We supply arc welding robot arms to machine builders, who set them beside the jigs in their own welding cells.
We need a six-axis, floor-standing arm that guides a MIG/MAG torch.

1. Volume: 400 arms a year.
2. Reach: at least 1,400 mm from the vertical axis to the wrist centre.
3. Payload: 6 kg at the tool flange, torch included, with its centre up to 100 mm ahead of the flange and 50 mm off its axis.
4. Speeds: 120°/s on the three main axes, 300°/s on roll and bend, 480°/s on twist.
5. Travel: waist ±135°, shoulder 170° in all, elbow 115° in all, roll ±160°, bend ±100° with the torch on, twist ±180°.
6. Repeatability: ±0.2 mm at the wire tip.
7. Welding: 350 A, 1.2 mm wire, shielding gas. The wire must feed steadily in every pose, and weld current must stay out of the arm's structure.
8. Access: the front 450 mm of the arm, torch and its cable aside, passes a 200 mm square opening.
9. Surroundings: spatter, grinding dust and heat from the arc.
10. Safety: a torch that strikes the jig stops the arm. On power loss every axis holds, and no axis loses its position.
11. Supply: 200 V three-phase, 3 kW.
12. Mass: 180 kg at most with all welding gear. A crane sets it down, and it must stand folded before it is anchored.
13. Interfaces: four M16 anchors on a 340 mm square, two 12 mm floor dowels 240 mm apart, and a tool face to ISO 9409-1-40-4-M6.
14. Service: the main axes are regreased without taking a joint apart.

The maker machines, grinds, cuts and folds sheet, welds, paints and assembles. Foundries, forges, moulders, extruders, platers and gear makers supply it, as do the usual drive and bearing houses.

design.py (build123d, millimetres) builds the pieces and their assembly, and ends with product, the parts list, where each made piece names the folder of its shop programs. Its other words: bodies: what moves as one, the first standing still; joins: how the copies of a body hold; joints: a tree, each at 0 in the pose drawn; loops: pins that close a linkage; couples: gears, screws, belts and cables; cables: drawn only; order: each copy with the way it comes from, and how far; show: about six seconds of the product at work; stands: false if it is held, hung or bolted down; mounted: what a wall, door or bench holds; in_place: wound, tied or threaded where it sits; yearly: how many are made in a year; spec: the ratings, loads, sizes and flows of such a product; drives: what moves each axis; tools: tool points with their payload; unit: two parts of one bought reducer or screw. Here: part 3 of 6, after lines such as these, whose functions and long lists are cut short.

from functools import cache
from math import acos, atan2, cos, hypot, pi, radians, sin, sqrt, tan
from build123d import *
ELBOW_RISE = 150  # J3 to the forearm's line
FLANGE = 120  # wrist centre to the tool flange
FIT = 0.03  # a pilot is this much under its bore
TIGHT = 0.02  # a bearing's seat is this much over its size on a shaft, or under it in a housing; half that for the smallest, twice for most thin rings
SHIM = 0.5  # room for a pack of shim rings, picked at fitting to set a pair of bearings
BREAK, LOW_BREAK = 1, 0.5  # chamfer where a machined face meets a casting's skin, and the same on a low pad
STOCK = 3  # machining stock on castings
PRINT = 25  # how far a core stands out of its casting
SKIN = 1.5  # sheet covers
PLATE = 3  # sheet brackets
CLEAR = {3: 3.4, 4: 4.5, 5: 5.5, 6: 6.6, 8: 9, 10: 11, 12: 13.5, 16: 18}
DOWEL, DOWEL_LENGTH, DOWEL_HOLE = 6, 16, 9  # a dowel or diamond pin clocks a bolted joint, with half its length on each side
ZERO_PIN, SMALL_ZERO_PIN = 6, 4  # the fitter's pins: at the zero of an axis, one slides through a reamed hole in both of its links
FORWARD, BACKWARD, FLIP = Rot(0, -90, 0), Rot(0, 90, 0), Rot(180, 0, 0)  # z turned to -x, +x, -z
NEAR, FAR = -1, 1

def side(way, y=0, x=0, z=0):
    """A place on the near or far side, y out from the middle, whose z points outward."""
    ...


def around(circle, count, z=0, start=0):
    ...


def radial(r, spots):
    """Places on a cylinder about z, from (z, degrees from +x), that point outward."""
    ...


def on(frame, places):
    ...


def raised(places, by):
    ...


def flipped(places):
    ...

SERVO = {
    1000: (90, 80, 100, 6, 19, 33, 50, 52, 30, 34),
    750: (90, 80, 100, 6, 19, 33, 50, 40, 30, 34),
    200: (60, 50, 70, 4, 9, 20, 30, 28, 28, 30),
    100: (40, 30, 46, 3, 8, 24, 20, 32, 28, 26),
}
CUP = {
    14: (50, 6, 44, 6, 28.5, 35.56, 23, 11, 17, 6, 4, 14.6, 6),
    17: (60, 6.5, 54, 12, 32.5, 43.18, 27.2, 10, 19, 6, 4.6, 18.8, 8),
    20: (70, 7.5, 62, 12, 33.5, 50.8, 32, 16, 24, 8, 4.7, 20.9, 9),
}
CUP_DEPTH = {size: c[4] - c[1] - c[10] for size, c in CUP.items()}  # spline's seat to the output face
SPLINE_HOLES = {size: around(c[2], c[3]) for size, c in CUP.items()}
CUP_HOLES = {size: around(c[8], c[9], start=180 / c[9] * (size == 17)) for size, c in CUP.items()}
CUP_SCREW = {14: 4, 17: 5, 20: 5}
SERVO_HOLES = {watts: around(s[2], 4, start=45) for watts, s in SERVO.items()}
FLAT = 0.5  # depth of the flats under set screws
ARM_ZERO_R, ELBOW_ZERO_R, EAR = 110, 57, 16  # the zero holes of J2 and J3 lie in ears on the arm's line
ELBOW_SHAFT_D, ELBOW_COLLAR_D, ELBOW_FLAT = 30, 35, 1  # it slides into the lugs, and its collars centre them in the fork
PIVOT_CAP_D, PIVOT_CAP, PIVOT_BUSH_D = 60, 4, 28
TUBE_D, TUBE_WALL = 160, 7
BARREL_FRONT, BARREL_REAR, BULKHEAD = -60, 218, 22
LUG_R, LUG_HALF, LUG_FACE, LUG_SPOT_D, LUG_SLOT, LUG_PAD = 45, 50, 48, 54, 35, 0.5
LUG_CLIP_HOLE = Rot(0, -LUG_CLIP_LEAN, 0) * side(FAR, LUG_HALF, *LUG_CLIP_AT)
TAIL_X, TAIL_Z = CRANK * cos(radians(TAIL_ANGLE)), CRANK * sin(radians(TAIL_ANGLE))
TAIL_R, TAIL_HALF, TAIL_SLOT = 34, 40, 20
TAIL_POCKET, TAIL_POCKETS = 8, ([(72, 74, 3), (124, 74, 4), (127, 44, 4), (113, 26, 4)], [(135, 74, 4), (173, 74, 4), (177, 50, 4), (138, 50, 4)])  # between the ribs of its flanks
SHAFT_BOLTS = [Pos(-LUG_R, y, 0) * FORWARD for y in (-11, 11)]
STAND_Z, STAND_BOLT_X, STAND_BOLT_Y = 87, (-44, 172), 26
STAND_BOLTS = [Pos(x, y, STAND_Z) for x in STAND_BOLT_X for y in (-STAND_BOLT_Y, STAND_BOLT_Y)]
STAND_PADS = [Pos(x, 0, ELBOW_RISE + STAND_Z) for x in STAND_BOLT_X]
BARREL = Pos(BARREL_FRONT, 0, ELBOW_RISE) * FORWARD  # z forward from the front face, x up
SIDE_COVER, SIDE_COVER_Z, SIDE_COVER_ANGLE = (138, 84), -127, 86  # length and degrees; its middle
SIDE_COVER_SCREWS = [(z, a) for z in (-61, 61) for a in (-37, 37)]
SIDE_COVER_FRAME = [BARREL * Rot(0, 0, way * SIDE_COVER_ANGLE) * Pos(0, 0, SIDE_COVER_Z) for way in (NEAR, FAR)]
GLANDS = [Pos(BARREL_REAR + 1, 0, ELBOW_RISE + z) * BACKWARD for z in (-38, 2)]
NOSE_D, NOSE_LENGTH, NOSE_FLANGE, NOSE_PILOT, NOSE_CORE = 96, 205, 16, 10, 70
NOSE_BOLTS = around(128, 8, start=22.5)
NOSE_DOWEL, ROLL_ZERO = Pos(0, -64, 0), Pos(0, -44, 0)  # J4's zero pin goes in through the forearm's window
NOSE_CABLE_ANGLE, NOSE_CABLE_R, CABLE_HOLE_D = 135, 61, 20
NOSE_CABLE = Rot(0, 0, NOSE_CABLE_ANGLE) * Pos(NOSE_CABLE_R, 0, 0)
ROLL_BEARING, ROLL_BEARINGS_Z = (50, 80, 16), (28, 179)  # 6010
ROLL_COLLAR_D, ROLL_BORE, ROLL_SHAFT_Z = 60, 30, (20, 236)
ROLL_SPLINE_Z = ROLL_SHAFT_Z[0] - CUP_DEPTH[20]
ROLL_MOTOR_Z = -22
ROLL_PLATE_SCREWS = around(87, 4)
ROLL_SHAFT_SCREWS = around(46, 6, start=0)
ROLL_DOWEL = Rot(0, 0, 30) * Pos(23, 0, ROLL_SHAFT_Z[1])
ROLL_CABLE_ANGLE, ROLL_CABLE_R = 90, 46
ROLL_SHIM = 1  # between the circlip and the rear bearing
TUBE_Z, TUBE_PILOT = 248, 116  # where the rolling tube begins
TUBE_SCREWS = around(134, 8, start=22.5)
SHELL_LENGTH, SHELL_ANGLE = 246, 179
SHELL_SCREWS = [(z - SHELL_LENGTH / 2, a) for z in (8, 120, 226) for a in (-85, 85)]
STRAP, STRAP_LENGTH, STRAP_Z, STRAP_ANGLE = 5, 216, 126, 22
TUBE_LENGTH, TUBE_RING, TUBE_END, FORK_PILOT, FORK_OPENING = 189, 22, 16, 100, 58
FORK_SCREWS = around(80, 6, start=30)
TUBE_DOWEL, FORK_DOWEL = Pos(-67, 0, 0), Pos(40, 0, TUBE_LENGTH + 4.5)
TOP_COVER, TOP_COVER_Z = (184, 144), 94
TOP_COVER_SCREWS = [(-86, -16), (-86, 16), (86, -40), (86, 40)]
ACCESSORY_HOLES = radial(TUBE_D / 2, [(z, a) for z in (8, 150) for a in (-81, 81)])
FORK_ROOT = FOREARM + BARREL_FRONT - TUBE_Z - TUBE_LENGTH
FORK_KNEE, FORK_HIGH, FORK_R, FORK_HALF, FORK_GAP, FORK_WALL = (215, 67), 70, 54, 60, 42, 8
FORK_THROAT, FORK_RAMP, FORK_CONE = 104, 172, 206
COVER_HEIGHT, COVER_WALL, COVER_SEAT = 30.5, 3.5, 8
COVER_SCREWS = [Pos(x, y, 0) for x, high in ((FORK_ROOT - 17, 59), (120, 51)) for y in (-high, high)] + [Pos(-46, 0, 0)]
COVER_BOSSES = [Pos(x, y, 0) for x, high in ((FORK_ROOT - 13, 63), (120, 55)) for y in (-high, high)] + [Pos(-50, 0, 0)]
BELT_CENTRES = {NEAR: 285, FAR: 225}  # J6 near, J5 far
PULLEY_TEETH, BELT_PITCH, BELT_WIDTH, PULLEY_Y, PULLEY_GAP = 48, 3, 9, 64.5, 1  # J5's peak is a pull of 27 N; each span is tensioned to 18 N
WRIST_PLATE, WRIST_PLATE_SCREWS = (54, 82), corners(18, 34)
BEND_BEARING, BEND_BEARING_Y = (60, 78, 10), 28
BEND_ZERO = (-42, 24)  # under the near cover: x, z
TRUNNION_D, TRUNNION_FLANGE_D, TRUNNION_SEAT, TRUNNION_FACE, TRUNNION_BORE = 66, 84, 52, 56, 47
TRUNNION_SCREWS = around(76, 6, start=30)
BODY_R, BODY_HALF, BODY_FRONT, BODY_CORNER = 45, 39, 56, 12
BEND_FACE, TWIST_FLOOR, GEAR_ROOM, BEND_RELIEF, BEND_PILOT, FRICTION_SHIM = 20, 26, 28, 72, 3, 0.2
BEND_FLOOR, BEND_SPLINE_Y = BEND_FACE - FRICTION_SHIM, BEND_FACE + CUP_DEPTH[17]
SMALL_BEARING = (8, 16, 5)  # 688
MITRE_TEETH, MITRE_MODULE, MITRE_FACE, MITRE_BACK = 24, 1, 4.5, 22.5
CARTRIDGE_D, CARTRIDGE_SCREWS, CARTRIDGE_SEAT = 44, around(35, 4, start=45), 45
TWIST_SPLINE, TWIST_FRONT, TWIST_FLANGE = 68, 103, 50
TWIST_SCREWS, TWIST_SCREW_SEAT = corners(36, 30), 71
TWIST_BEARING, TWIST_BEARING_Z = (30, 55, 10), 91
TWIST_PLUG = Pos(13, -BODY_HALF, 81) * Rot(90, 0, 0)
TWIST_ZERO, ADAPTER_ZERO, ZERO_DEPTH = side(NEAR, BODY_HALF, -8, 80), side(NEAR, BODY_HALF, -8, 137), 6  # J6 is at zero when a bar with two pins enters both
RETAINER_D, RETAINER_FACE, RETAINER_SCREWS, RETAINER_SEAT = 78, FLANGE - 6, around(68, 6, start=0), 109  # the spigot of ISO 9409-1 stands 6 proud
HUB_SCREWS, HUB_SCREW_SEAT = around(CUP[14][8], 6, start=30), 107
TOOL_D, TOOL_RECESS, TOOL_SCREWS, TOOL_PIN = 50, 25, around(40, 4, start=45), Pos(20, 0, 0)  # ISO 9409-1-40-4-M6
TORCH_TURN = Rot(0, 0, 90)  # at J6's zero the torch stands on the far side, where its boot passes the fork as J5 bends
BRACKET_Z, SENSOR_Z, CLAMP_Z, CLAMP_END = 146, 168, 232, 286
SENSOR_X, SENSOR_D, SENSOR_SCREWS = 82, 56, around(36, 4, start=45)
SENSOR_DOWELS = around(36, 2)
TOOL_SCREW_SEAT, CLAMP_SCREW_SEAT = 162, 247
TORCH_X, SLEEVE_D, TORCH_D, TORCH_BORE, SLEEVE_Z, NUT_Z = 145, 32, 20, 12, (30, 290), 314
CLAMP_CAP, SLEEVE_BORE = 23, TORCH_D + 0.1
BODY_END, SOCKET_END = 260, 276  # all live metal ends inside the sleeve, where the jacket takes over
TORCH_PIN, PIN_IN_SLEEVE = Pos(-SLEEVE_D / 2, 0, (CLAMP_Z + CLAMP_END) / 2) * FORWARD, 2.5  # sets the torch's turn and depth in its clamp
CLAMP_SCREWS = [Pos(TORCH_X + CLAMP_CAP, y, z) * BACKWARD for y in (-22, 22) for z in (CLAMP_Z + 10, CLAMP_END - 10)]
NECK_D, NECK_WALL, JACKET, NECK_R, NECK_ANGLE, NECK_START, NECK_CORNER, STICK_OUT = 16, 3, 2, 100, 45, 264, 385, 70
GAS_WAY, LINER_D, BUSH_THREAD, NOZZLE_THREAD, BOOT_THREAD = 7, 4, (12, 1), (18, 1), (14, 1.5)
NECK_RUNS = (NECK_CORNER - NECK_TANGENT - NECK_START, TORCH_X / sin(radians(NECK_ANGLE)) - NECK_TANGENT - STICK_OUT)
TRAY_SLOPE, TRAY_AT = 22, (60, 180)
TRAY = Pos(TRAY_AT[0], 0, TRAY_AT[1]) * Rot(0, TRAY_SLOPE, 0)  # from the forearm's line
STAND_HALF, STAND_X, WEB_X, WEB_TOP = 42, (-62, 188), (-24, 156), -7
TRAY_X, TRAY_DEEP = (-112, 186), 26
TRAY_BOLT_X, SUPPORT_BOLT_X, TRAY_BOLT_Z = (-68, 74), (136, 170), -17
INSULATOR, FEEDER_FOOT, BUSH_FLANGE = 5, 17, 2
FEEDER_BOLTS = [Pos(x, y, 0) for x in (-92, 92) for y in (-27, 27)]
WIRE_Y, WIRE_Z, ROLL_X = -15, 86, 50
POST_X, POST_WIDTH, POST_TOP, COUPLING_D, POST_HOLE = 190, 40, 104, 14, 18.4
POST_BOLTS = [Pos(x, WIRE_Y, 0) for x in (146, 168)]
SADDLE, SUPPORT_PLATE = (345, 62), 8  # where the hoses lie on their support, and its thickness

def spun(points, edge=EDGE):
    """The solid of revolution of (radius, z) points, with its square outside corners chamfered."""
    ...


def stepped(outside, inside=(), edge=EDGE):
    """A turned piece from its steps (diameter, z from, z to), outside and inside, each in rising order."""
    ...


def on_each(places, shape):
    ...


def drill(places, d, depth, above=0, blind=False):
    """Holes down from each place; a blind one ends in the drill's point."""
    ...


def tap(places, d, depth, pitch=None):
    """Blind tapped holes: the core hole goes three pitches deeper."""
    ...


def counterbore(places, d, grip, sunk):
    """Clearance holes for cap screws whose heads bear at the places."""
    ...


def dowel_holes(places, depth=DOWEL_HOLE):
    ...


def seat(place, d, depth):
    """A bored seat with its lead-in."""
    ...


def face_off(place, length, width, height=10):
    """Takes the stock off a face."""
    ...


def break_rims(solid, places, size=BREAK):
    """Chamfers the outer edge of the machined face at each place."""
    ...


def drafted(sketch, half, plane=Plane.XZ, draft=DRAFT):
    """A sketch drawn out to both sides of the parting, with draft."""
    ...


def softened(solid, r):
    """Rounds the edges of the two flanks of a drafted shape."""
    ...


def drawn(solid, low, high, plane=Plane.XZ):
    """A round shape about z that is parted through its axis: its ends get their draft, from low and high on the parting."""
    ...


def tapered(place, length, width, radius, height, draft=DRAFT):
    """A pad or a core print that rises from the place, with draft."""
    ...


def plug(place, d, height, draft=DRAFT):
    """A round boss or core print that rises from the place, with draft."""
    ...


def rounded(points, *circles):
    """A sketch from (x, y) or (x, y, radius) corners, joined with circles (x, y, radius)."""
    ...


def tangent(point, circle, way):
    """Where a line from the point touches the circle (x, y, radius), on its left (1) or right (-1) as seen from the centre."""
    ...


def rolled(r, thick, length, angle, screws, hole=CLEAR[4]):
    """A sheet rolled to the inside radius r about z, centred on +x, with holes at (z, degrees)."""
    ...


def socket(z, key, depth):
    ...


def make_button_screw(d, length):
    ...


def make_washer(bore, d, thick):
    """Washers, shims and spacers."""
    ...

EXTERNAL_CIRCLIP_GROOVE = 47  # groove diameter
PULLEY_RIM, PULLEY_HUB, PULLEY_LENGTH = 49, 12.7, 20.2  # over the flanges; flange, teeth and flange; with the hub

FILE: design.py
# ================================================================ elbow housing and J4
def elbow_outside():
    """The casting as moulded, parted on the robot's middle plane."""
    r, length, tail = TUBE_D / 2, BARREL_REAR - BARREL_FRONT, (TAIL_X, TAIL_Z, TAIL_R)
    root, heel = (44, 100), (176, 100)
    with BuildPart() as elbow:
        barrel = revolve(Plane.XZ * rounded([(0, 10), (r, 10), (r, -length, 18), (0, -length)]), Axis.Z, mode=Mode.PRIVATE)
        add(BARREL * drawn(Rot(0, 0, 90) * barrel, 1 - length, STOCK + 2))
        add(softened(drafted(rounded([(-LUG_R, 0), (LUG_R, 0), (LUG_R, 110), (-LUG_R, 110)], (0, 0, LUG_R)), LUG_HALF), 3))
        fillet(elbow.edges(Select.NEW), 6)
        add(drafted(rounded([root, tangent(root, tail, 1), tail[:2], tangent(heel, tail, -1), heel], tail), TAIL_HALF - 1))
        fillet(elbow.edges(Select.NEW), 5)
        add([plug(side(way, TAIL_SLOT, TAIL_X, TAIL_Z), 2 * TAIL_R - 3, TAIL_HALF + STOCK - TAIL_SLOT) for way in (NEAR, FAR)])
        add(tapered(side(NEAR, LUG_HALF - 1, z=ELBOW_ZERO_R + 12), EAR, EAR + 24, 3, 1 + LUG_PAD))  # the pad of J3's zero hole
        for way in (NEAR, FAR):
            for pocket in TAIL_POCKETS:
                extrude(Pos(0, way * TAIL_HALF, 0) * (Plane.XZ * rounded(pocket)), amount=TAIL_POCKET, dir=(0, -way, 0), taper=5, mode=Mode.SUBTRACT)
        top = ELBOW_RISE + STAND_Z + STOCK + 1
        add([drafted(rounded([(x - 14, top - 35), (x + 14, top - 35), (x + 14, top, 3), (x - 14, top, 3)]), STAND_HALF - 2) for x in STAND_BOLT_X])
        add(on_each(GLANDS, spun([(0, -6), (17, -6), (15, STOCK), (0, STOCK + 1)], 0)))
    return elbow.part


def elbow_room():
    """The core: the barrel's inside, its bore and side windows, and the slots of lug and tail."""
    r, length, bore = TUBE_D / 2 - TUBE_WALL, BARREL_REAR - BARREL_FRONT, NOSE_D / 2 - STOCK
    with BuildPart() as room:
        with BuildSketch(Plane(BARREL * Rot(90, 0, 0))):
            add(rounded([(0, PRINT + 6), (bore - 1, PRINT + 3), (bore, -BULKHEAD), (r, -BULKHEAD, 2), (r, -length + 10, 10), (0, -length + 8)]))
        revolve(axis=Axis((0, 0, ELBOW_RISE), (1, 0, 0)))
        top = ELBOW_RISE + r + 2
        add([drafted(rounded([(x - 11, top), (x - 8, top - 16, 3), (x + 8, top - 16, 3), (x + 11, top)]), 60) for x in STAND_BOLT_X[1:]], mode=Mode.SUBTRACT)
        add(drafted(rounded([(-33, 100), (-33, -14), (-65, -14), (-65, -66), (66, -66), (66, 52), (36, 52), (36, 100)]), LUG_SLOT))
        add(drafted(rounded([(60, -45), (215, -45), (215, ELBOW_RISE - TUBE_D / 2 - 1), (60, ELBOW_RISE - TUBE_D / 2 - 1)]), TAIL_SLOT))
        for way in (NEAR, FAR):
            add(tapered(side(way, 50, BARREL_FRONT - SIDE_COVER_Z, ELBOW_RISE + 5), SIDE_COVER[0] - 34, 72, 10, 30 + PRINT))
    return room.part


LUG_ZERO = side(NEAR, LUG_HALF + LUG_PAD, z=ELBOW_ZERO_R)


def make_elbow_housing():
    with BuildPart() as elbow:
        add(elbow_outside())
        add(elbow_room(), mode=Mode.SUBTRACT)
        drill([BARREL], TUBE_D + 4, 0, 10)
        seat(BARREL, NOSE_D, BULKHEAD + 1)
        tap(on(BARREL, NOSE_BOLTS), 8, 16)
        drill([BARREL * NOSE_CABLE], CABLE_HOLE_D, BULKHEAD + 2)
        dowel_holes([BARREL * NOSE_DOWEL])
        drill([LUG_ZERO], ZERO_PIN, 12, blind=True)
        drill(SHAFT_BOLTS, 6, 16, 1)
        drill([LUG_CLIP_HOLE], CLEAR[6], LUG_HALF - LUG_SLOT)
        for way in (NEAR, FAR):
            seat(side(way, LUG_HALF), LUG_SPOT_D, LUG_HALF - LUG_FACE)
            seat(side(way, LUG_FACE), ELBOW_SHAFT_D, LUG_FACE)
            pivot = side(way, TAIL_HALF, TAIL_X, TAIL_Z)
            drill([pivot], 2 * TAIL_R, 0, 5)
            seat(pivot, PIVOT_BUSH_D, TAIL_HALF)
        for pad in STAND_PADS:
            face_off(pad, 40, 100)
        tap(on(Pos(0, 0, ELBOW_RISE), STAND_BOLTS), 8, 15)
        drill(GLANDS, 36, 0, 10)
        drill(GLANDS, 16, 12)
        for frame in SIDE_COVER_FRAME:
            drill(on(frame, radial(TUBE_D / 2, SIDE_COVER_SCREWS)), 4, TUBE_WALL + 1, 1)
        break_rims(elbow, [BARREL])
        break_rims(elbow, [side(way, TAIL_HALF, TAIL_X, TAIL_Z) for way in (NEAR, FAR)] + GLANDS + STAND_PADS, LOW_BREAK)
    return elbow.part


@cache
def make_elbow_cover():
    return rolled(TUBE_D / 2, SKIN, *SIDE_COVER, SIDE_COVER_SCREWS)


def make_roll_housing():
    (_, d, width), (rear, front) = ROLL_BEARING, ROLL_BEARINGS_Z
    with BuildPart() as nose:
        add(stepped([(NOSE_D - FIT, -NOSE_PILOT, 0), (TUBE_D - 2 * SKIN, 0, NOSE_FLANGE), (NOSE_D, NOSE_FLANGE, NOSE_LENGTH)],
                    [(d - TIGHT, -NOSE_PILOT, rear + width), (NOSE_CORE, rear + width, front), (d - TIGHT, front, NOSE_LENGTH)]))
        drill(raised(NOSE_BOLTS, NOSE_FLANGE), CLEAR[8], NOSE_FLANGE)
        drill(raised([NOSE_CABLE], NOSE_FLANGE), CABLE_HOLE_D, NOSE_FLANGE)
        drill(raised([NOSE_DOWEL], NOSE_FLANGE), DOWEL, NOSE_FLANGE)
        drill(raised([ROLL_ZERO], NOSE_LENGTH), SMALL_ZERO_PIN, 8, blind=True)
        tap(flipped(raised(ROLL_PLATE_SCREWS, -NOSE_PILOT)), 4, 10)
        for frame in SHELLS:
            tap(on(frame, radial(TUBE_D / 2 - SKIN, SHELL_SCREWS[:2])), 4, 8)
    return nose.part


SHELLS = [Rot(0, 0, 90 * way) * Pos(0, 0, SHELL_LENGTH / 2 + 0.5) for way in (NEAR, FAR)]
STRAPS = [Rot(0, 0, angle) * Pos(0, 0, STRAP_Z) for angle in (0, 180)]
STRAP_SCREWS = [(z + SHELL_LENGTH / 2 + 0.5 - STRAP_Z, a - 90 if a > 0 else a + 90) for z, a in SHELL_SCREWS[2:]]


@cache
def make_harness_shell():
    return rolled(TUBE_D / 2 - SKIN, SKIN, SHELL_LENGTH, SHELL_ANGLE, SHELL_SCREWS)


@cache
def make_seam_strap():
    return rolled(TUBE_D / 2 - SKIN - STRAP, STRAP, STRAP_LENGTH, STRAP_ANGLE, STRAP_SCREWS, 4)


def make_roll_shaft():
    (d, _, width), (rear, front), (start, end) = ROLL_BEARING, ROLL_BEARINGS_Z, ROLL_SHAFT_Z
    with BuildPart() as shaft:
        add(stepped([(CUP[20][7] - FIT, start - 3, start), (d + TIGHT, start, front + width), (ROLL_COLLAR_D, front + width, end)],
                    [(ROLL_BORE - 2, start + 20, end - 8), (ROLL_BORE, end - 8, end)], 0.3))
        add(Pos(0, 0, rear - ROLL_SHIM - 2.15) * make_washer(EXTERNAL_CIRCLIP_GROOVE, d + 2, 2.15), mode=Mode.SUBTRACT)  # DIN 471 groove
        add(spun([(d / 2 + 0.5, rear + width), (d / 2 - 0.5, rear + width + 4), (d / 2 - 0.5, front - 4), (d / 2 + 0.5, front)], 0), mode=Mode.SUBTRACT)  # relief between the seats
        tap(flipped(raised(CUP_HOLES[20], start)), CUP_SCREW[20], 8)
        tap(raised(ROLL_SHAFT_SCREWS, end), 6, 15)
        dowel_holes([ROLL_DOWEL])
    return shaft.part


def make_roll_motor_plate():
    spline, width = CUP[20][:2]
    floor, lip = ROLL_SPLINE_Z - width, -NOSE_PILOT + 5
    with BuildPart() as plate:
        add(stepped([(NOSE_D - 1, ROLL_MOTOR_Z, -NOSE_PILOT), (ROLL_BEARING[1] - TIGHT - FIT, -NOSE_PILOT, lip)], [(SERVO[200][1], ROLL_MOTOR_Z, floor), (spline, floor, lip)]))
        tap(raised(SPLINE_HOLES[20], floor), 3, 6)
        tap(flipped(raised(SERVO_HOLES[200], ROLL_MOTOR_Z)), 4, 7.5)
        drill(raised(ROLL_PLATE_SCREWS, -NOSE_PILOT), CLEAR[4] - 0.2, -NOSE_PILOT - ROLL_MOTOR_Z)
    return plate.part


ROLL_CABLE = Rot(0, 0, ROLL_CABLE_ANGLE) * Pos(ROLL_CABLE_R, 0, 0)


def make_roll_flange():
    start, face = ROLL_SHAFT_Z[1], TUBE_Z + 5
    with BuildPart() as flange:
        add(stepped([(ROLL_BORE - FIT, start - 5, start), (TUBE_D - 10, start, TUBE_Z), (TUBE_PILOT - FIT, TUBE_Z, face)]))
        drill(raised(ROLL_SHAFT_SCREWS, face), CLEAR[6], face - start)
        drill(raised(TUBE_SCREWS, TUBE_Z), CLEAR[6], TUBE_Z - start)
        drill(raised([ROLL_CABLE], face), CABLE_HOLE_D, face - start)
        drill(flipped([ROLL_DOWEL, Pos(0, 0, start) * TUBE_DOWEL]), DOWEL, face - start)
        drill(raised([ROLL_ZERO], face), SMALL_ZERO_PIN, face - start)
    return flange.part


# ================================================================ forearm and fork
def tube_outside():
    """The casting as moulded, parted through its axis, with the window up."""
    end = TUBE_LENGTH + STOCK + 1
    with BuildPart() as tube:
        for d, high in ((TUBE_D, end), (FORK_PILOT + 2 * STOCK, end + 4)):
            add(drawn(stepped([(d, -10, end + 10)]), -STOCK - 1, high, Plane.YZ))
    return tube.part


def tube_room():
    r, rear, front = TUBE_D / 2 - TUBE_WALL, TUBE_PILOT / 2 - STOCK, FORK_OPENING / 2
    with BuildPart() as room:
        with BuildSketch(Plane.XZ):
            add(rounded([(0, -PRINT - 15), (rear, -PRINT - 5), (rear, TUBE_RING), (r, TUBE_RING + 1, 4), (r, TUBE_LENGTH - TUBE_END - 3, 4), (front, TUBE_LENGTH - TUBE_END - 2),
                         (front, TUBE_LENGTH + PRINT + 8), (0, TUBE_LENGTH + PRINT + 14)]))
        revolve(axis=Axis.Z)
        add(tapered(Pos(40, 0, TOP_COVER_Z + 2) * BACKWARD, 124, 96, 12, 40 + PRINT))
    return room.part


def make_forearm_tube():
    with BuildPart() as tube:
        add(tube_outside())
        add(tube_room(), mode=Mode.SUBTRACT)
        add(stepped([(TUBE_D + 4, 0, TUBE_LENGTH), (FORK_PILOT - FIT, TUBE_LENGTH, TUBE_LENGTH + 4)]), mode=Mode.INTERSECT)
        seat(FLIP, TUBE_PILOT, TUBE_RING + 2)
        tap(flipped(TUBE_SCREWS), 6, 15)
        dowel_holes([TUBE_DOWEL * FLIP, FORK_DOWEL * Pos(0, 0, -0.5)])
        counterbore(flipped(raised(FORK_SCREWS, TUBE_LENGTH - TUBE_END)), 8, TUBE_END + 5, 4)
        tap(on(Pos(0, 0, TOP_COVER_Z), radial(TUBE_D / 2, TOP_COVER_SCREWS)) + ACCESSORY_HOLES[:2], 4, 8)
        drill(ACCESSORY_HOLES[2:], 4, TUBE_WALL + 1, 1)
    return tube.part


def make_forearm_cover():
    return rolled(TUBE_D / 2, SKIN, *TOP_COVER, TOP_COVER_SCREWS)


def fork_outline(inset=0, root=FORK_ROOT - 1, corner=9):
    """The fork and its covers from the side."""
    nose, knee = (0, 0, FORK_R - inset), (FORK_KNEE[0], FORK_KNEE[1] - inset)
    top = [tangent(knee, nose, 1), (*knee, 400), (root - inset, FORK_HIGH - inset, corner)]
    return rounded([(0, 0)] + top + [(x, -y, *r) for x, y, *r in top[::-1]], nose)


def fork_outside():
    """The casting as moulded, parted on its middle plane."""
    with BuildPart() as fork:
        add(drafted(fork_outline(-1, FORK_ROOT + STOCK + 1, 3), FORK_HALF + STOCK, draft=1))
        with BuildPart():  # the tube runs out into the fork's back and belly
            add(Pos(FORK_ROOT, 0, 0) * FORWARD * spun([(0, -STOCK - 2), (TUBE_D / 2, -STOCK), (TUBE_D / 2 - 2, 60), (FORK_KNEE[1] - 1, FORK_ROOT - FORK_CONE + 10), (0, FORK_ROOT - FORK_CONE + 12)], 0))
            Box(4 * FORK_ROOT, 2 * FORK_HALF - 10, 2 * TUBE_D, mode=Mode.INTERSECT)
    return fork.part


def fork_room():
    """The core: the motors' room with its windows, the gap between the cheeks and the ramps of the throat."""
    wide, high, wall = FORK_HALF - FORK_WALL, FORK_KNEE[1] - FORK_WALL, FORK_ROOT - 20
    with BuildPart() as room:
        for x, y, z in ((wall, wide, high), (FORK_RAMP + 16, wide, high - 3), (FORK_THROAT + 10, 30, 11)):
            with BuildSketch(Plane.YZ.offset(x)):
                RectangleRounded(2 * y, 2 * z, 7)
        loft(ruled=True)
        add(Pos(wall - 5, 0, 0) * BACKWARD * spun([(0, 0), (FORK_OPENING / 2, 0), (FORK_OPENING / 2, 30 + PRINT), (0, 32 + PRINT)], 0))
        add(drafted(rounded([(-78, -88), (FORK_THROAT, -88), (FORK_THROAT, 88), (-78, 88)]), FORK_GAP, draft=1))
        for way in (NEAR, FAR):
            add(Solid.make_loft([Wire.make_polygon([(x, i * y, way * z) for i, z in ((-1, low), (1, low), (1, 86), (-1, 86))])
                                 for x, y, low in ((FORK_THROAT - 3, FORK_GAP - 0.5, 20), (FORK_RAMP + 6, 20, 68))], ruled=True))
            add(tapered(side(way, wide - 6, sum(BELT_CENTRES.values()) / 2), 112, 54, 6, FORK_WALL + 6 + PRINT))
            add(plug(side(way, FORK_GAP - 5), TRUNNION_D - 2 * STOCK, FORK_HALF - FORK_GAP + PRINT + 5))
    return room.part


ROOT_DOWEL = Pos(FORK_ROOT - 5, 0, FORK_DOWEL.position.X) * BACKWARD


def make_fork():
    root = Pos(FORK_ROOT, 0, 0) * BACKWARD
    with BuildPart() as fork:
        add(fork_outside())
        add(fork_room(), mode=Mode.SUBTRACT)
        face_off(root, 200, 200)
        seat(root, FORK_PILOT, 5)
        drill(on(root * Pos(0, 0, -5), FORK_SCREWS), 8, 16)
        dowel_holes([ROOT_DOWEL])
        drill([side(NEAR, FORK_HALF, *BEND_ZERO)], SMALL_ZERO_PIN, FORK_HALF - FORK_GAP + 1)
        for way in (NEAR, FAR):
            face = side(way, FORK_HALF)
            face_off(face, 3 * FORK_ROOT, 200)
            drill([face], TRUNNION_FLANGE_D + 1, FORK_HALF - TRUNNION_SEAT)
            seat(side(way, TRUNNION_SEAT), TRUNNION_D, TRUNNION_SEAT - FORK_GAP + 1)
            drill(on(side(way, TRUNNION_SEAT), TRUNNION_SCREWS), 4, TRUNNION_SEAT - FORK_GAP + 1)
            tap(on(face, COVER_SCREWS), 4, 10)
            drill(on(face * Pos(BELT_CENTRES[way], 0, 0), WRIST_PLATE_SCREWS), 4, FORK_WALL + 1)
    return fork.part


def cover_dome(wall, low):
    """The cover's skin, or with wall the room in it: a short skirt, a rounded shoulder and a flat crown."""
    rows = [(low, -0.3), (9, 0.5), (18.5, 2.6), (26, 7.5), (COVER_HEIGHT, 17)]  # height, inset
    return Solid.make_loft([(Plane.XY.offset(z - wall * max(inset, 0) / 17) * fork_outline(inset + wall)).wire() for z, inset in rows])


def fork_cover_room():
    """The core: the belt's room, round the bosses of the screws."""
    with BuildPart() as room:
        add(cover_dome(COVER_WALL, -STOCK))
        add([p * Pos(0, 0, -STOCK - 1) * Solid.make_cone(11.5, 12.5, COVER_HEIGHT + STOCK) for p in COVER_BOSSES], mode=Mode.SUBTRACT)
    return room.part


@cache
def make_fork_cover():
    with BuildPart() as cover:
        add(cover_dome(0, -STOCK))
        add(fork_cover_room(), mode=Mode.SUBTRACT)
        face_off(FLIP, 3 * FORK_ROOT, 200)
        counterbore(raised(COVER_SCREWS, COVER_SEAT), 4, COVER_SEAT, COVER_HEIGHT)
    return cover.part


@cache
def make_wrist_motor_plate():
    with BuildPart() as plate:
        with BuildSketch():
            RectangleRounded(*WRIST_PLATE, 4)
            Circle(SERVO[100][1] / 2 + 0.1, mode=Mode.SUBTRACT)
            with Locations(*SERVO_HOLES[100]):
                Circle(CLEAR[3] / 2, mode=Mode.SUBTRACT)
            with Locations(*WRIST_PLATE_SCREWS):
                SlotCenterToCenter(4, CLEAR[4], mode=Mode.SUBTRACT)  # to tension the belt
        extrude(amount=PLATE)
    return plate.part


# ================================================================ wrist
@cache
def make_trunnion():
    shoulder = BEND_BEARING_Y + BEND_BEARING[2] + SHIM
    with BuildPart() as trunnion:  # it slides into its bearing with removable retaining compound, and the shims on its shoulder set the end play
        add(stepped([(BEND_BEARING[0] - FIT, BEND_BEARING_Y + 0.5, shoulder), (TRUNNION_D - FIT, shoulder, TRUNNION_SEAT), (TRUNNION_FLANGE_D, TRUNNION_SEAT, TRUNNION_FACE)],
                    [(TRUNNION_BORE, BEND_BEARING_Y + 0.5, BEND_SPLINE_Y), (CUP[17][0], BEND_SPLINE_Y, TRUNNION_FACE)]))
        drill(raised(TRUNNION_SCREWS, TRUNNION_FACE), CLEAR[4], TRUNNION_FACE - TRUNNION_SEAT)
        tap(raised(SPLINE_HOLES[17], BEND_SPLINE_Y), 3, 6.5)
    return trunnion.part


BEND_BEARINGS = (PULLEY_Y - 11, PULLEY_Y - 5)
BELT_BEARINGS = (MITRE_BACK, PULLEY_Y - 5)
MITRE_BEARINGS = (MITRE_BACK, TWIST_SPLINE - 16)
SHAFT_END = PULLEY_Y + PULLEY_LENGTH


def bearing_bore(first, second):
    """Seats for two 688 bearings on both sides of a shoulder."""
    _, d, width = SMALL_BEARING
    return [(d - TIGHT / 2, first, first + width), (13, first + width, second), (d - TIGHT / 2, second, second + width)]


def flat_on(d, low, high):
    """The flat for a set screw: place, length, width."""
    return Pos(d / 2 - FLAT, 0, (low + high) / 2) * BACKWARD, high - low, d


PULLEY_FLAT, MITRE_FLAT = flat_on(8, SHAFT_END - 6.5, SHAFT_END + 1), flat_on(8, MITRE_BACK - 7, MITRE_BACK - 1)
BEND_FLAT, TWIST_FLAT = flat_on(8, BEND_BEARINGS[0] - 6.5, BEND_BEARINGS[0] - 1.3), flat_on(6, MITRE_BEARINGS[1] + 6.3, MITRE_BEARINGS[1] + 11.5)


def make_bend_input_cover():
    start = BEND_SPLINE_Y + CUP[17][1]
    with BuildPart() as cover:
        add(stepped([(CUP[17][0] - FIT, start, TRUNNION_FACE), (26, TRUNNION_FACE, PULLEY_Y)], [(44, start, start + 1), (20, start + 1, BEND_BEARINGS[0])] + bearing_bore(*BEND_BEARINGS), 0.3))
        drill(raised(SPLINE_HOLES[17], TRUNNION_FACE), CLEAR[3], TRUNNION_FACE - start)
    return cover.part

def make_bend_input_shaft():
    collar = BEND_BEARINGS[0]
    with BuildPart() as shaft:
        add(stepped([(8, BEND_SPLINE_Y, collar - 1), (10.4, collar - 1, collar), (8, collar, SHAFT_END)], edge=0.3))
        face_off(*BEND_FLAT)
        face_off(*PULLEY_FLAT)
    return shaft.part


def make_belt_cartridge():
    with BuildPart() as cartridge:
        add(stepped([(GEAR_ROOM - FIT, MITRE_BACK, TWIST_FLOOR), (CARTRIDGE_D, TWIST_FLOOR, PULLEY_Y)], bearing_bore(*BELT_BEARINGS), 0.3))
        counterbore(raised(CARTRIDGE_SCREWS, CARTRIDGE_SEAT), 3, CARTRIDGE_SEAT - TWIST_FLOOR, 30)
    return cartridge.part


def make_belt_shaft():
    with BuildPart() as shaft:
        add(stepped([(8, 10, SHAFT_END)], edge=0.3))
        face_off(*MITRE_FLAT)
        face_off(*PULLEY_FLAT)
    return shaft.part


def make_mitre_cartridge():
    end, inner = TWIST_SPLINE - CUP[14][1], MITRE_BEARINGS[1] + SMALL_BEARING[2]
    with BuildPart() as cartridge:
        add(stepped([(GEAR_ROOM - 0.4, MITRE_BACK, TWIST_FLANGE), (CUP[14][0] - FIT, TWIST_FLANGE, end)], bearing_bore(*MITRE_BEARINGS) + [(20, inner, end - 1), (36, end - 1, end)], 0.3))
        drill(raised(SPLINE_HOLES[14], end), CLEAR[3], end - TWIST_FLANGE)
    return cartridge.part


def make_mitre_shaft():
    collar = MITRE_BEARINGS[1] + SMALL_BEARING[2]
    with BuildPart() as shaft:
        add(stepped([(8, 10, collar), (10.4, collar, collar + 1), (6, collar + 1, TWIST_SPLINE)], edge=0.3))
        face_off(*MITRE_FLAT)
        face_off(*TWIST_FLAT)
    return shaft.part


def wrist_body_outside():
    """The casting as moulded, parted through both wrist axes: two discs on a waist, and the pad of the twist housing."""
    half, front = BODY_HALF + STOCK + 1, -BODY_FRONT - STOCK - 1
    with BuildPart() as body:
        add(side(FAR) * spun([(0, -half - 2), (BODY_R, -half - 2), (BODY_R, -25), (BODY_R - 9, -17), (BODY_R - 9, 17), (BODY_R, 25), (BODY_R, half + 2), (0, half + 2)], 0))
        for x, high in ((front - 2, BODY_R), (-42, BODY_R), (-14, BODY_R - 13)):
            with BuildSketch(Plane.YZ.offset(x)):
                RectangleRounded(2 * half + 2, 2 * high, BODY_CORNER + 4)
        loft(ruled=True)
        add(drafted(rounded([(front, -half), (BODY_R + 9, -half), (BODY_R + 9, half), (front, half)]), BODY_R + 2, Plane.XY), mode=Mode.INTERSECT)
    return body.part


def make_wrist_body():
    front = Pos(-BODY_FRONT, 0, 0) * FORWARD
    with BuildPart() as body:
        add(wrist_body_outside())
        face_off(front, 200, 200)
        for way in (NEAR, FAR):
            face_off(side(way, BODY_HALF), 200, 200)
            seat(side(way, BODY_HALF), BEND_BEARING[1] - 2 * TIGHT, BODY_HALF - BEND_BEARING_Y)
            drill([side(way, BEND_BEARING_Y)], BEND_RELIEF, BEND_BEARING_Y - TWIST_FLOOR)
        drill([side(FAR, TWIST_FLOOR)], TRUNNION_BORE, TWIST_FLOOR - BEND_FLOOR)
        add(side(FAR) * stepped([(CUP[17][7] - FIT, BEND_FLOOR - 1, BEND_FLOOR + BEND_PILOT)]))  # centres the flexspline
        seat(side(NEAR, TWIST_FLOOR), GEAR_ROOM, TWIST_FLOOR)
        seat(front, CUP[14][0], BODY_FRONT - TWIST_FLANGE + 4)
        drill([front], GEAR_ROOM, BODY_FRONT + GEAR_ROOM / 2)
        drill(on(side(FAR, BEND_FLOOR), CUP_HOLES[17]), CUP_SCREW[17], 14)
        tap(on(side(NEAR, TWIST_FLOOR), CARTRIDGE_SCREWS), 3, 7)
        tap(on(front, TWIST_SCREWS), 5, 12)
        drill([side(NEAR, BODY_HALF, *BEND_ZERO)], SMALL_ZERO_PIN, 8, blind=True)
    return body.part


def twist_outline():
    return rounded([(i * BODY_R, j * BODY_HALF, BODY_CORNER) for i, j in ((1, 1), (-1, 1), (-1, -1), (1, -1))])


def make_twist_housing():
    rear, front = Pos(0, 0, BODY_FRONT) * FLIP, Pos(0, 0, TWIST_FRONT)
    with BuildPart() as housing:
        extrude(Plane.XY.offset(BODY_FRONT) * twist_outline(), amount=TWIST_FRONT - BODY_FRONT)
        seat(rear, CUP[14][0], TWIST_SPLINE - BODY_FRONT)
        seat(front, TWIST_BEARING[1], TWIST_FRONT - TWIST_BEARING_Z)
        drill([front], TWIST_BEARING[1] - 8, TWIST_FRONT - TWIST_BEARING_Z + 2)
        drill([front], 38, TWIST_FRONT - BODY_FRONT)
        tap(flipped(raised(SPLINE_HOLES[14], TWIST_SPLINE)), 3, 8)
        tap(raised(RETAINER_SCREWS, TWIST_FRONT), 3, 8)
        counterbore(raised(TWIST_SCREWS, TWIST_SCREW_SEAT), 5, TWIST_SCREW_SEAT - BODY_FRONT, 40)
        tap([TWIST_PLUG], 8, 11, 1)  # grease goes in here
        drill([TWIST_PLUG], 7, BODY_HALF - 5)
        drill([TWIST_ZERO], SMALL_ZERO_PIN, ZERO_DEPTH, blind=True)
    return housing.part


HUB_Z = (TWIST_SPLINE + CUP_DEPTH[14], TWIST_BEARING_Z + TWIST_BEARING[2])


def make_output_hub():
    start, end = HUB_Z
    with BuildPart() as hub:
        add(stepped([(CUP[14][7] - FIT, start - 2.5, start), (36, start, TWIST_BEARING_Z - SHIM), (TWIST_BEARING[0], TWIST_BEARING_Z - SHIM, end)], [(10, end - 5, end)], 0.3))
        tap(flipped(raised(CUP_HOLES[14], start)), CUP_SCREW[14], 6.5)
        tap(raised(HUB_SCREWS, end), 3, 7)
    return hub.part


def make_retainer():
    start = HUB_Z[1] + SHIM
    with BuildPart() as ring:
        add(stepped([(TWIST_BEARING[1] - FIT, start, TWIST_FRONT), (RETAINER_D, TWIST_FRONT, RETAINER_FACE)],
                    [(48, start, start + 2.5), (TOOL_D + 2, start + 2.5, RETAINER_FACE - 5), (TOOL_D + 8, RETAINER_FACE - 5, RETAINER_FACE)]))
        counterbore(raised(RETAINER_SCREWS, RETAINER_SEAT), 3, RETAINER_SEAT - TWIST_FRONT, 10)
    return ring.part


def make_tool_flange():
    start = HUB_Z[1]
    with BuildPart() as flange:  # ISO 9409-1-40-4-M6
        add(stepped([(10 - FIT, start - 3.5, start), (36, start, start + 4), (TOOL_D, start + 4, FLANGE)], [(TOOL_RECESS, FLANGE - 6, FLANGE)], 0.3))
        counterbore(raised(HUB_SCREWS, HUB_SCREW_SEAT), 3, HUB_SCREW_SEAT - start, 8)
        tap(raised(TOOL_SCREWS, FLANGE), 6, 10)
        drill(raised([TOOL_PIN], FLANGE), 6, 9, blind=True)
    return flange.part


# ================================================================ torch
def make_torch_adapter():
    with BuildPart() as adapter:
        add(stepped([(TOOL_RECESS - FIT, FLANGE - 4, FLANGE), (RETAINER_D, FLANGE, BRACKET_Z), (TOOL_RECESS - FIT, BRACKET_Z, BRACKET_Z + 4)]))
        drill(raised(TOOL_SCREWS, BRACKET_Z), CLEAR[6], BRACKET_Z - FLANGE)
        drill(raised([TOOL_PIN], BRACKET_Z), 6, BRACKET_Z - FLANGE)
        drill([ADAPTER_ZERO], SMALL_ZERO_PIN, ZERO_DEPTH + 1, blind=True)
    return adapter.part


def bracket_outline():
    return rounded([(0, -22), (SENSOR_X, -22), (SENSOR_X, 22), (0, 22)], (0, 0, RETAINER_D / 2), (SENSOR_X, 0, SENSOR_D / 2))


def make_torch_bracket():
    thick = SENSOR_Z - BRACKET_Z
    with BuildPart() as bracket:
        with BuildSketch(Plane.XY.offset(BRACKET_Z)) as outline:
            add(bracket_outline())
            fillet(outline.vertices().filter_by(lambda v: abs(abs(v.Y) - 22) < 0.01), 10)
        extrude(amount=thick)
        seat(Pos(0, 0, BRACKET_Z) * FLIP, TOOL_RECESS, 5)
        drill(flipped(raised([TORCH_TURN.inverse() * TOOL_PIN], BRACKET_Z)), 6, 9, blind=True)
        counterbore(raised(TOOL_SCREWS, TOOL_SCREW_SEAT), 6, thick, 10)
        drill(on(Pos(SENSOR_X, 0, SENSOR_Z), SENSOR_SCREWS), CLEAR[5], thick)
        dowel_holes(on(Pos(SENSOR_X, 0, SENSOR_Z), SENSOR_DOWELS))
    return bracket.part


def make_shock_sensor():
    with BuildPart() as sensor:
        add(stepped([(SENSOR_D - 8, SENSOR_Z, SENSOR_Z + 24), (SENSOR_D + 4, SENSOR_Z + 24, SENSOR_Z + 38), (SENSOR_D - 4, SENSOR_Z + 38, CLAMP_Z)], edge=2))
        add(Pos(0, -SENSOR_D / 2 + 8, SENSOR_Z + 12) * Rot(90, 0, 0) * stepped([(20, 0, 22)], [(12, 12, 22)]))  # its socket
        drill(flipped(raised(SENSOR_SCREWS, SENSOR_Z)) + raised(SENSOR_SCREWS, CLAMP_Z), 5, 12)
        dowel_holes(flipped(raised(SENSOR_DOWELS, SENSOR_Z)) + raised(SENSOR_DOWELS, CLAMP_Z))
    return sensor.part


CLAMP_PIN = Pos(TORCH_X, 0, 0) * TORCH_PIN * FLIP


def make_torch_clamp():
    r, length = SENSOR_D / 2, CLAMP_END - CLAMP_Z
    with BuildPart() as clamp:
        with BuildSketch(Plane.XY.offset(CLAMP_Z)):
            add(rounded([(SENSOR_X, -r), (TORCH_X - 1, -r), (TORCH_X - 1, r), (SENSOR_X, r)], (SENSOR_X, 0, r)))
            with Locations((TORCH_X, 0)):
                Circle(SLEEVE_D / 2, mode=Mode.SUBTRACT)
        extrude(amount=length)
        counterbore(on(Pos(SENSOR_X, 0, CLAMP_SCREW_SEAT), SENSOR_SCREWS), 5, length, length)
        tap(raised(CLAMP_SCREWS, -CLAMP_CAP - 1), 5, 13)
        dowel_holes(flipped(on(Pos(SENSOR_X, 0, CLAMP_Z), SENSOR_DOWELS)))
        drill([CLAMP_PIN], DOWEL, DOWEL_LENGTH - PIN_IN_SLEEVE + 0.5, 1, blind=True)
    return clamp.part


def make_clamp_cap():
    r, top = SENSOR_D / 2, TORCH_X + CLAMP_CAP
    with BuildPart() as cap:
        with BuildSketch(Plane.XY.offset(CLAMP_Z)):
            add(rounded([(TORCH_X + 1, -r), (top, -r, 1.5), (top, r, 1.5), (TORCH_X + 1, r)]))
            with Locations((TORCH_X, 0)):
                Circle(SLEEVE_D / 2, mode=Mode.SUBTRACT)
        extrude(amount=CLAMP_END - CLAMP_Z)
        drill(CLAMP_SCREWS, CLEAR[5], CLAMP_CAP)
    return cap.part


def plain_tube(d, bore, ends):
    with BuildPart() as tube:
        add(stepped([(d, *ends)], [(bore, *ends)], 0))
    return tube.part


def make_torch_sleeve():
    with BuildPart() as sleeve:  # insulates the torch from the arm; it is glued on in a jig that sets the wire's tip from the pin hole
        add(plain_tube(SLEEVE_D, SLEEVE_BORE, SLEEVE_Z))
        drill([TORCH_PIN], DOWEL, PIN_IN_SLEEVE + 0.5, 1, blind=True)
    return sleeve.part


BOOT_PORT = Pos(0, 0, SLEEVE_Z[0]) * FLIP


def make_torch_body():
    with BuildPart() as body:
        add(plain_tube(TORCH_D, TORCH_BORE, (SLEEVE_Z[0], BODY_END)))
        tap([BOOT_PORT], BOOT_THREAD[0], 23, BOOT_THREAD[1])
    return body.part


def make_neck_socket():
    start = BODY_END - 12
    with BuildPart() as part:
        add(stepped([(TORCH_BORE - 0.1, start, BODY_END), (TORCH_D, BODY_END, SOCKET_END)], [(GAS_WAY, start, NECK_START), (NECK_D + 0.1, NECK_START, SOCKET_END)]))
    return part.part


def make_neck_ferrule():
    start = SLEEVE_Z[1]
    with BuildPart() as ferrule:  # dead: it lies on the jacket, and guards the sleeve's end
        add(stepped([(SLEEVE_D - 2, start, NUT_Z - 8), (SLEEVE_D - 6, NUT_Z - 8, NUT_Z)], [(SLEEVE_BORE, start, NUT_Z)]))
    return ferrule.part


def swan_neck(d, wall, z):
    """A tube along the neck, from z to its end."""
    with BuildPart() as neck:
        with BuildLine(Plane.XZ):
            start = Line((0, z), (0, NECK_START + NECK_RUNS[0]))
            bend = JernArc(start @ 1, start % 1, NECK_R, NECK_ANGLE)
            Line(bend @ 1, bend @ 1 + bend % 1 * NECK_RUNS[1])
        with BuildSketch(Plane.XY.offset(z)):
            Circle(d / 2)
            Circle(d / 2 - wall, mode=Mode.SUBTRACT)
        sweep()
    return neck.part


def make_torch_neck():
    return swan_neck(NECK_D, NECK_WALL, NECK_START)


def make_neck_jacket():
    return swan_neck(NECK_D + 2 * JACKET, JACKET - 0.02, SOCKET_END)


HOLDER_D = 10.5
GAS_HOLES = radial(HOLDER_D / 2, [(23, angle) for angle in (0, 90, 180, 270)])
COLLAR_Z, BUSH_END, HOLDER_END, HOLDER_WAY, RUN_OUT = 6, 20, 36, 35, 2  # along the neck's end
NOZZLE_Z, NOZZLE_TAPPED = COLLAR_Z + BUSH_FLANGE, 14
SKIRT_D, SKIRT, BUSH_FLATS, BUSH_RELIEF = 24, 10, 21, COLLAR_Z + RUN_OUT + 1


def make_tip_holder():
    with BuildPart() as holder:
        add(stepped([(NECK_D - 2 * NECK_WALL - 0.1, -10, 0), (NECK_D, 0, COLLAR_Z), (BUSH_THREAD[0], COLLAR_Z, BUSH_END), (HOLDER_D, BUSH_END, HOLDER_END)], [(5, -10, HOLDER_END)]))
        drill([Pos(0, 0, HOLDER_END)], 6, 9)
        drill([Pos(0, 0, -10) * FLIP], GAS_WAY, HOLDER_WAY, blind=True)  # the gas flows round the liner
        drill(GAS_HOLES, 2.5, 6, 1)
    return holder.part


def make_nozzle_bush():
    with BuildPart() as bush:  # keeps the nozzle dead; its skirt covers the holder and laps the jacket, and a spanner seats it harder than a hand does the nozzle
        add(stepped([(SKIRT_D, -SKIRT, NOZZLE_Z), (NOZZLE_THREAD[0], NOZZLE_Z, BUSH_END)],
                    [(SLEEVE_BORE, -SKIRT, 0.5), (NECK_D + 0.2, 0.5, COLLAR_Z), (BUSH_THREAD[0] + 0.5, COLLAR_Z, BUSH_RELIEF), (BUSH_THREAD[0], BUSH_RELIEF, BUSH_END)]))
        for place in radial(BUSH_FLATS / 2, [(NOZZLE_Z, angle) for angle in (0, 180)]):
            face_off(place, 2 * COLLAR_Z, SKIRT_D)
    return bush.part


def make_nozzle():
    (d, pitch), mouth = NOZZLE_THREAD, Pos(0, 0, NOZZLE_Z) * FLIP
    with BuildPart() as nozzle:  # screws off by hand, to change the contact tip
        add(spun([((d - pitch) / 2, NOZZLE_Z), (11, NOZZLE_Z), (11, 40), (8.5, 58), (7, 58), (7, 52), ((d - pitch) / 2, 40)], 0.3))
        drill([mouth], d, NOZZLE_TAPPED)
        drill([mouth], d + 0.4, RUN_OUT + 0.5)
    return nozzle.part


def make_contact_tip():
    with BuildPart() as tip:
        add(spun([(0.7, -7), (2.5, -7), (3, -6.5), (3, 0), (4, 0), (4, 14), (2.2, 21), (0.7, 21)], 0))
    return tip.part


def make_cable_boot():
    start = SLEEVE_Z[0]
    with BuildPart() as boot:
        add(spun([(0, start - 55), (13, start - 55), (17, start - 6), (18.5, start - 6), (18.5, start), (BOOT_THREAD[0] / 2, start), (BOOT_THREAD[0] / 2, start + 20), (0, start + 20)]))
    return boot.part


# ================================================================ wire feeder
def folded(width, depth, length):
    """A channel of bent plate along x, from 0: its back lies on z = 0 and its legs rise."""
    r = PLATE
    with BuildPart() as channel:
        with BuildSketch(Plane.YZ):
            add(rounded([(-width / 2, depth), (-width / 2, 0, 2 * r), (width / 2, 0, 2 * r), (width / 2, depth), (width / 2 - r, depth), (width / 2 - r, r, r), (r - width / 2, r, r), (r - width / 2, depth)]))
        extrude(amount=length)
    return channel.part


def web_height(x):
    """The top of the stand's webs over the forearm's line."""
    return TRAY_AT[1] + WEB_TOP / cos(radians(TRAY_SLOPE)) - (x - TRAY_AT[0]) * tan(radians(TRAY_SLOPE))


TRAY_BOLTS = [side(way, STAND_HALF + PLATE, x, TRAY_BOLT_Z) for way in (NEAR, FAR) for x in TRAY_BOLT_X]
SUPPORT_BOLTS = [side(NEAR, STAND_HALF + PLATE, x, TRAY_BOLT_Z) for x in SUPPORT_BOLT_X]
STAND_INNER, TONGUE = 12, STAND_HALF - 2 * PLATE - 1  # the edges of a foot beyond its web, from the middle


def stand_bracket(way):
    """One of the two bent plates under the tray: a foot on the elbow housing's pads, and a web with a sloping top."""
    (front, rear), r, high = WEB_X, PLATE, web_height(WEB_X[0])
    section = [(STAND_INNER, 0), (STAND_HALF, 0, 2 * r), (STAND_HALF, high), (STAND_HALF - r, high), (STAND_HALF - r, r, r), (STAND_INNER, r)]
    with BuildPart() as stand:
        extrude(Plane.YZ.offset(front) * rounded([(way * y, STAND_Z + z, *corner) for y, z, *corner in section]), amount=rear - front)
        extrude(Plane.XZ * rounded([(front, STAND_Z), (rear, STAND_Z), (rear, web_height(rear)), (front, web_height(front))]), amount=60, both=True, mode=Mode.INTERSECT)
        extrude(Plane.XY.offset(STAND_Z) * rounded([(STAND_X[i], way * y, 4) for i, y in ((0, STAND_INNER), (1, STAND_INNER), (1, TONGUE), (0, TONGUE))]), amount=PLATE)
        drill(raised(STAND_BOLTS, PLATE), CLEAR[8], PLATE)
        drill(on(TRAY, TRAY_BOLTS), CLEAR[6], 3 * PLATE)
    return stand.part


def make_near_stand():
    return stand_bracket(NEAR)


def make_far_stand():
    return stand_bracket(FAR)


def make_feeder_tray():
    with BuildPart() as tray:
        add(Pos(TRAY_X[0], 0, 0) * FLIP * folded(2 * (STAND_HALF + PLATE), TRAY_DEEP, TRAY_X[1] - TRAY_X[0]))
        drill(TRAY_BOLTS + SUPPORT_BOLTS + POST_BOLTS, CLEAR[6], PLATE)
        drill(FEEDER_BOLTS, CLEAR[8], PLATE)  # for the insulating bushes
    return tray.part


def make_feeder_insulator():
    with BuildPart() as plate:
        with BuildSketch():
            with Locations((-14, 0)):
                RectangleRounded(266, 90, 5)  # reaches past the feeder's foot all round
        extrude(amount=INSULATOR)
        drill(raised(FEEDER_BOLTS, INSULATOR), CLEAR[8], INSULATOR)
    return plate.part


POST_FOOT = POST_BOLTS[0].position.X - 12
COUPLING = Pos(POST_X, WIRE_Y, WIRE_Z) * BACKWARD


def make_conduit_post():
    r = PLATE
    with BuildPart() as post:
        extrude(Plane.XZ.offset(-WIRE_Y) * rounded([(POST_FOOT, 0), (POST_X, 0, 2 * r), (POST_X, POST_TOP), (POST_X - r, POST_TOP), (POST_X - r, r, r), (POST_FOOT, r)]),
                amount=POST_WIDTH / 2, both=True)
        drill(raised(POST_BOLTS, PLATE), CLEAR[6], PLATE)
        drill([COUPLING], POST_HOLE, PLATE)
    return post.part


HOSE_SUPPORT = side(NEAR, STAND_HALF - SUPPORT_PLATE)
SUPPORT_HOLES = [Pos(x, TRAY_BOLT_Z) for x in SUPPORT_BOLT_X] + [Pos(*SADDLE)]


def make_hose_support():
    x, z = SADDLE
    with BuildPart() as support:
        extrude(rounded([(124, -28, 3), (232, -28, 12), (292, 10, 12), (x - 14, z - 14), (x + 8, 20, 6), (x + 76, 20, 5), (x + 30, z + 12, 8), (x - 16, z + 12, 8), (272, 58, 12), (200, -7, 6), (124, -7, 3)]), amount=SUPPORT_PLATE)
        drill(raised(SUPPORT_HOLES, SUPPORT_PLATE), CLEAR[6], SUPPORT_PLATE)
    return support.part


def make_hose_clamp():
    with BuildPart() as clamp:  # in the support's frame, on its far face
        with BuildSketch(Plane.YZ):
            add(rounded([(-9, 0), (52, 0, 8), (52, -46, 14), (2, -46, 14), (2, -12), (-9, -12)]))
            add(rounded([(11, -4, 6), (48, -4, 6), (48, -42, 11), (11, -42, 11)]), mode=Mode.SUBTRACT)
        extrude(amount=20, both=True)
        drill([Pos()], 6, 9)
    return clamp.part


def make_conduit_coupling():
    with BuildPart() as coupling:
        add(stepped([(COUPLING_D, -16, 0), (24, 0, 10), (19, 10, 52), (25, 52, 72)], edge=1))
    return coupling.part


def make_coupling_nut():
    with BuildPart() as nut:
        with BuildSketch():
            RegularPolygon(10.5, 6, major_radius=False)
            Circle(COUPLING_D / 2, mode=Mode.SUBTRACT)
        extrude(amount=7)
    return nut.part


FEEDER_WALL = (-4, 22)  # the frame's upright, near and far face
PRESSURE_PIVOT, PRESSURE_KNOB = (88, 132), -26
FEED_ROLLS = [side(NEAR, -FEEDER_WALL[0], ROLL_X, WIRE_Z - 22.6)]
GUIDE_ROLLS = [side(NEAR, -FEEDER_WALL[0], x, WIRE_Z + z) for x, z in ((94, 14), (121, -14), (147, 14))]
FEEDER_PIVOTS = [side(NEAR, 26, *at) for at in (PRESSURE_PIVOT, (-14, 133), (14, 88))]
OUTLET = Pos(-62, WIRE_Y, WIRE_Z) * FORWARD


def make_feeder_frame():
    near, far = FEEDER_WALL
    top = INSULATOR + FEEDER_FOOT
    with BuildPart() as frame:
        add(tapered(Pos(-14, 0, INSULATOR), 250, 76, 8, FEEDER_FOOT, 3))
        extrude(Plane.XZ.offset(-far) * rounded([(-104, top), (76, top), (108, 52, 10), (164, 66, 10), (164, 116, 10), (104, 120), (100, 146, 10), (-44, 142, 10), (-48, 104), (-104, 100, 12)]), amount=far - near)
        for x, high in ((-72, 44), (-8, 30), (72, 18)):  # ribs
            extrude(Plane.YZ.offset(x) * rounded([(near, top), (near, top + high), (-34, top)]), amount=5)
        guard = [(4, 118), (4, 44, 30), (58, 30), (58, 34), (8, 47, 26), (8, 118)]  # round the feed roll
        extrude(Plane.XZ.offset(-near) * rounded([(x - 6, *rest) for x, *rest in guard]), amount=22)
        with Locations((-41, WIRE_Y, WIRE_Z)):
            Box(42, 32, 34)  # outlet block
        with Locations((PRESSURE_KNOB, WIRE_Y, WIRE_Z + 23)):
            Box(18, 24, 14)
        add([side(NEAR, -near, x, z) * stepped([(d, -1, high)], edge=1.5) for x, z, d, high in ((14, 88, 16, 22), (88, 64, 18, 14), (*PRESSURE_PIVOT, 12, 2))])
        drill(raised(FEEDER_BOLTS, top), 6, FEEDER_FOOT)
        drill([OUTLET], 16, 18)
        drill([OUTLET], 54, 0, 60)
    return frame.part


def make_feeder_motor():
    with BuildPart() as motor:  # disc motor on its gear case
        add(side(FAR, FEEDER_WALL[1], 24, 104) * stepped([(110, 0, 24), (168, 24, 34), (156, 34, 62), (64, 62, 72)], edge=3))
        for place in on(side(FAR, FEEDER_WALL[1] + 24, 24, 104) * FLIP, around(150, 6, start=20)):
            add(place * make_button_screw(5, 4))  # the screws of its rim
    return motor.part


def make_pressure_arm():
    x, z = PRESSURE_PIVOT
    with BuildPart() as arm:
        extrude(Plane.XZ.offset(6) * rounded([(-40, 124, 4), (18, 120), (30, 100, 8), (70, 100, 8), (x + 10, z - 6, 6), (x + 8, z + 11, 8), (-40, 146, 4)]), amount=20)
        add(side(NEAR, 6, ROLL_X, WIRE_Z + 19.6) * stepped([(38, 1, 19)], edge=1))
        add(Pos(PRESSURE_KNOB, WIRE_Y, 0) * stepped([(10, WIRE_Z + 30, 158), (28, 158, 226)], edge=2))
    return arm.part


@cache
def make_feeder_roll(d):
    with BuildPart() as roll:
        add(stepped([(d / 2, 0, 3), (d, 3, 19), (d / 2, 19, 25)], edge=1))
        socket(25, d / 5, 4)
    return roll.part
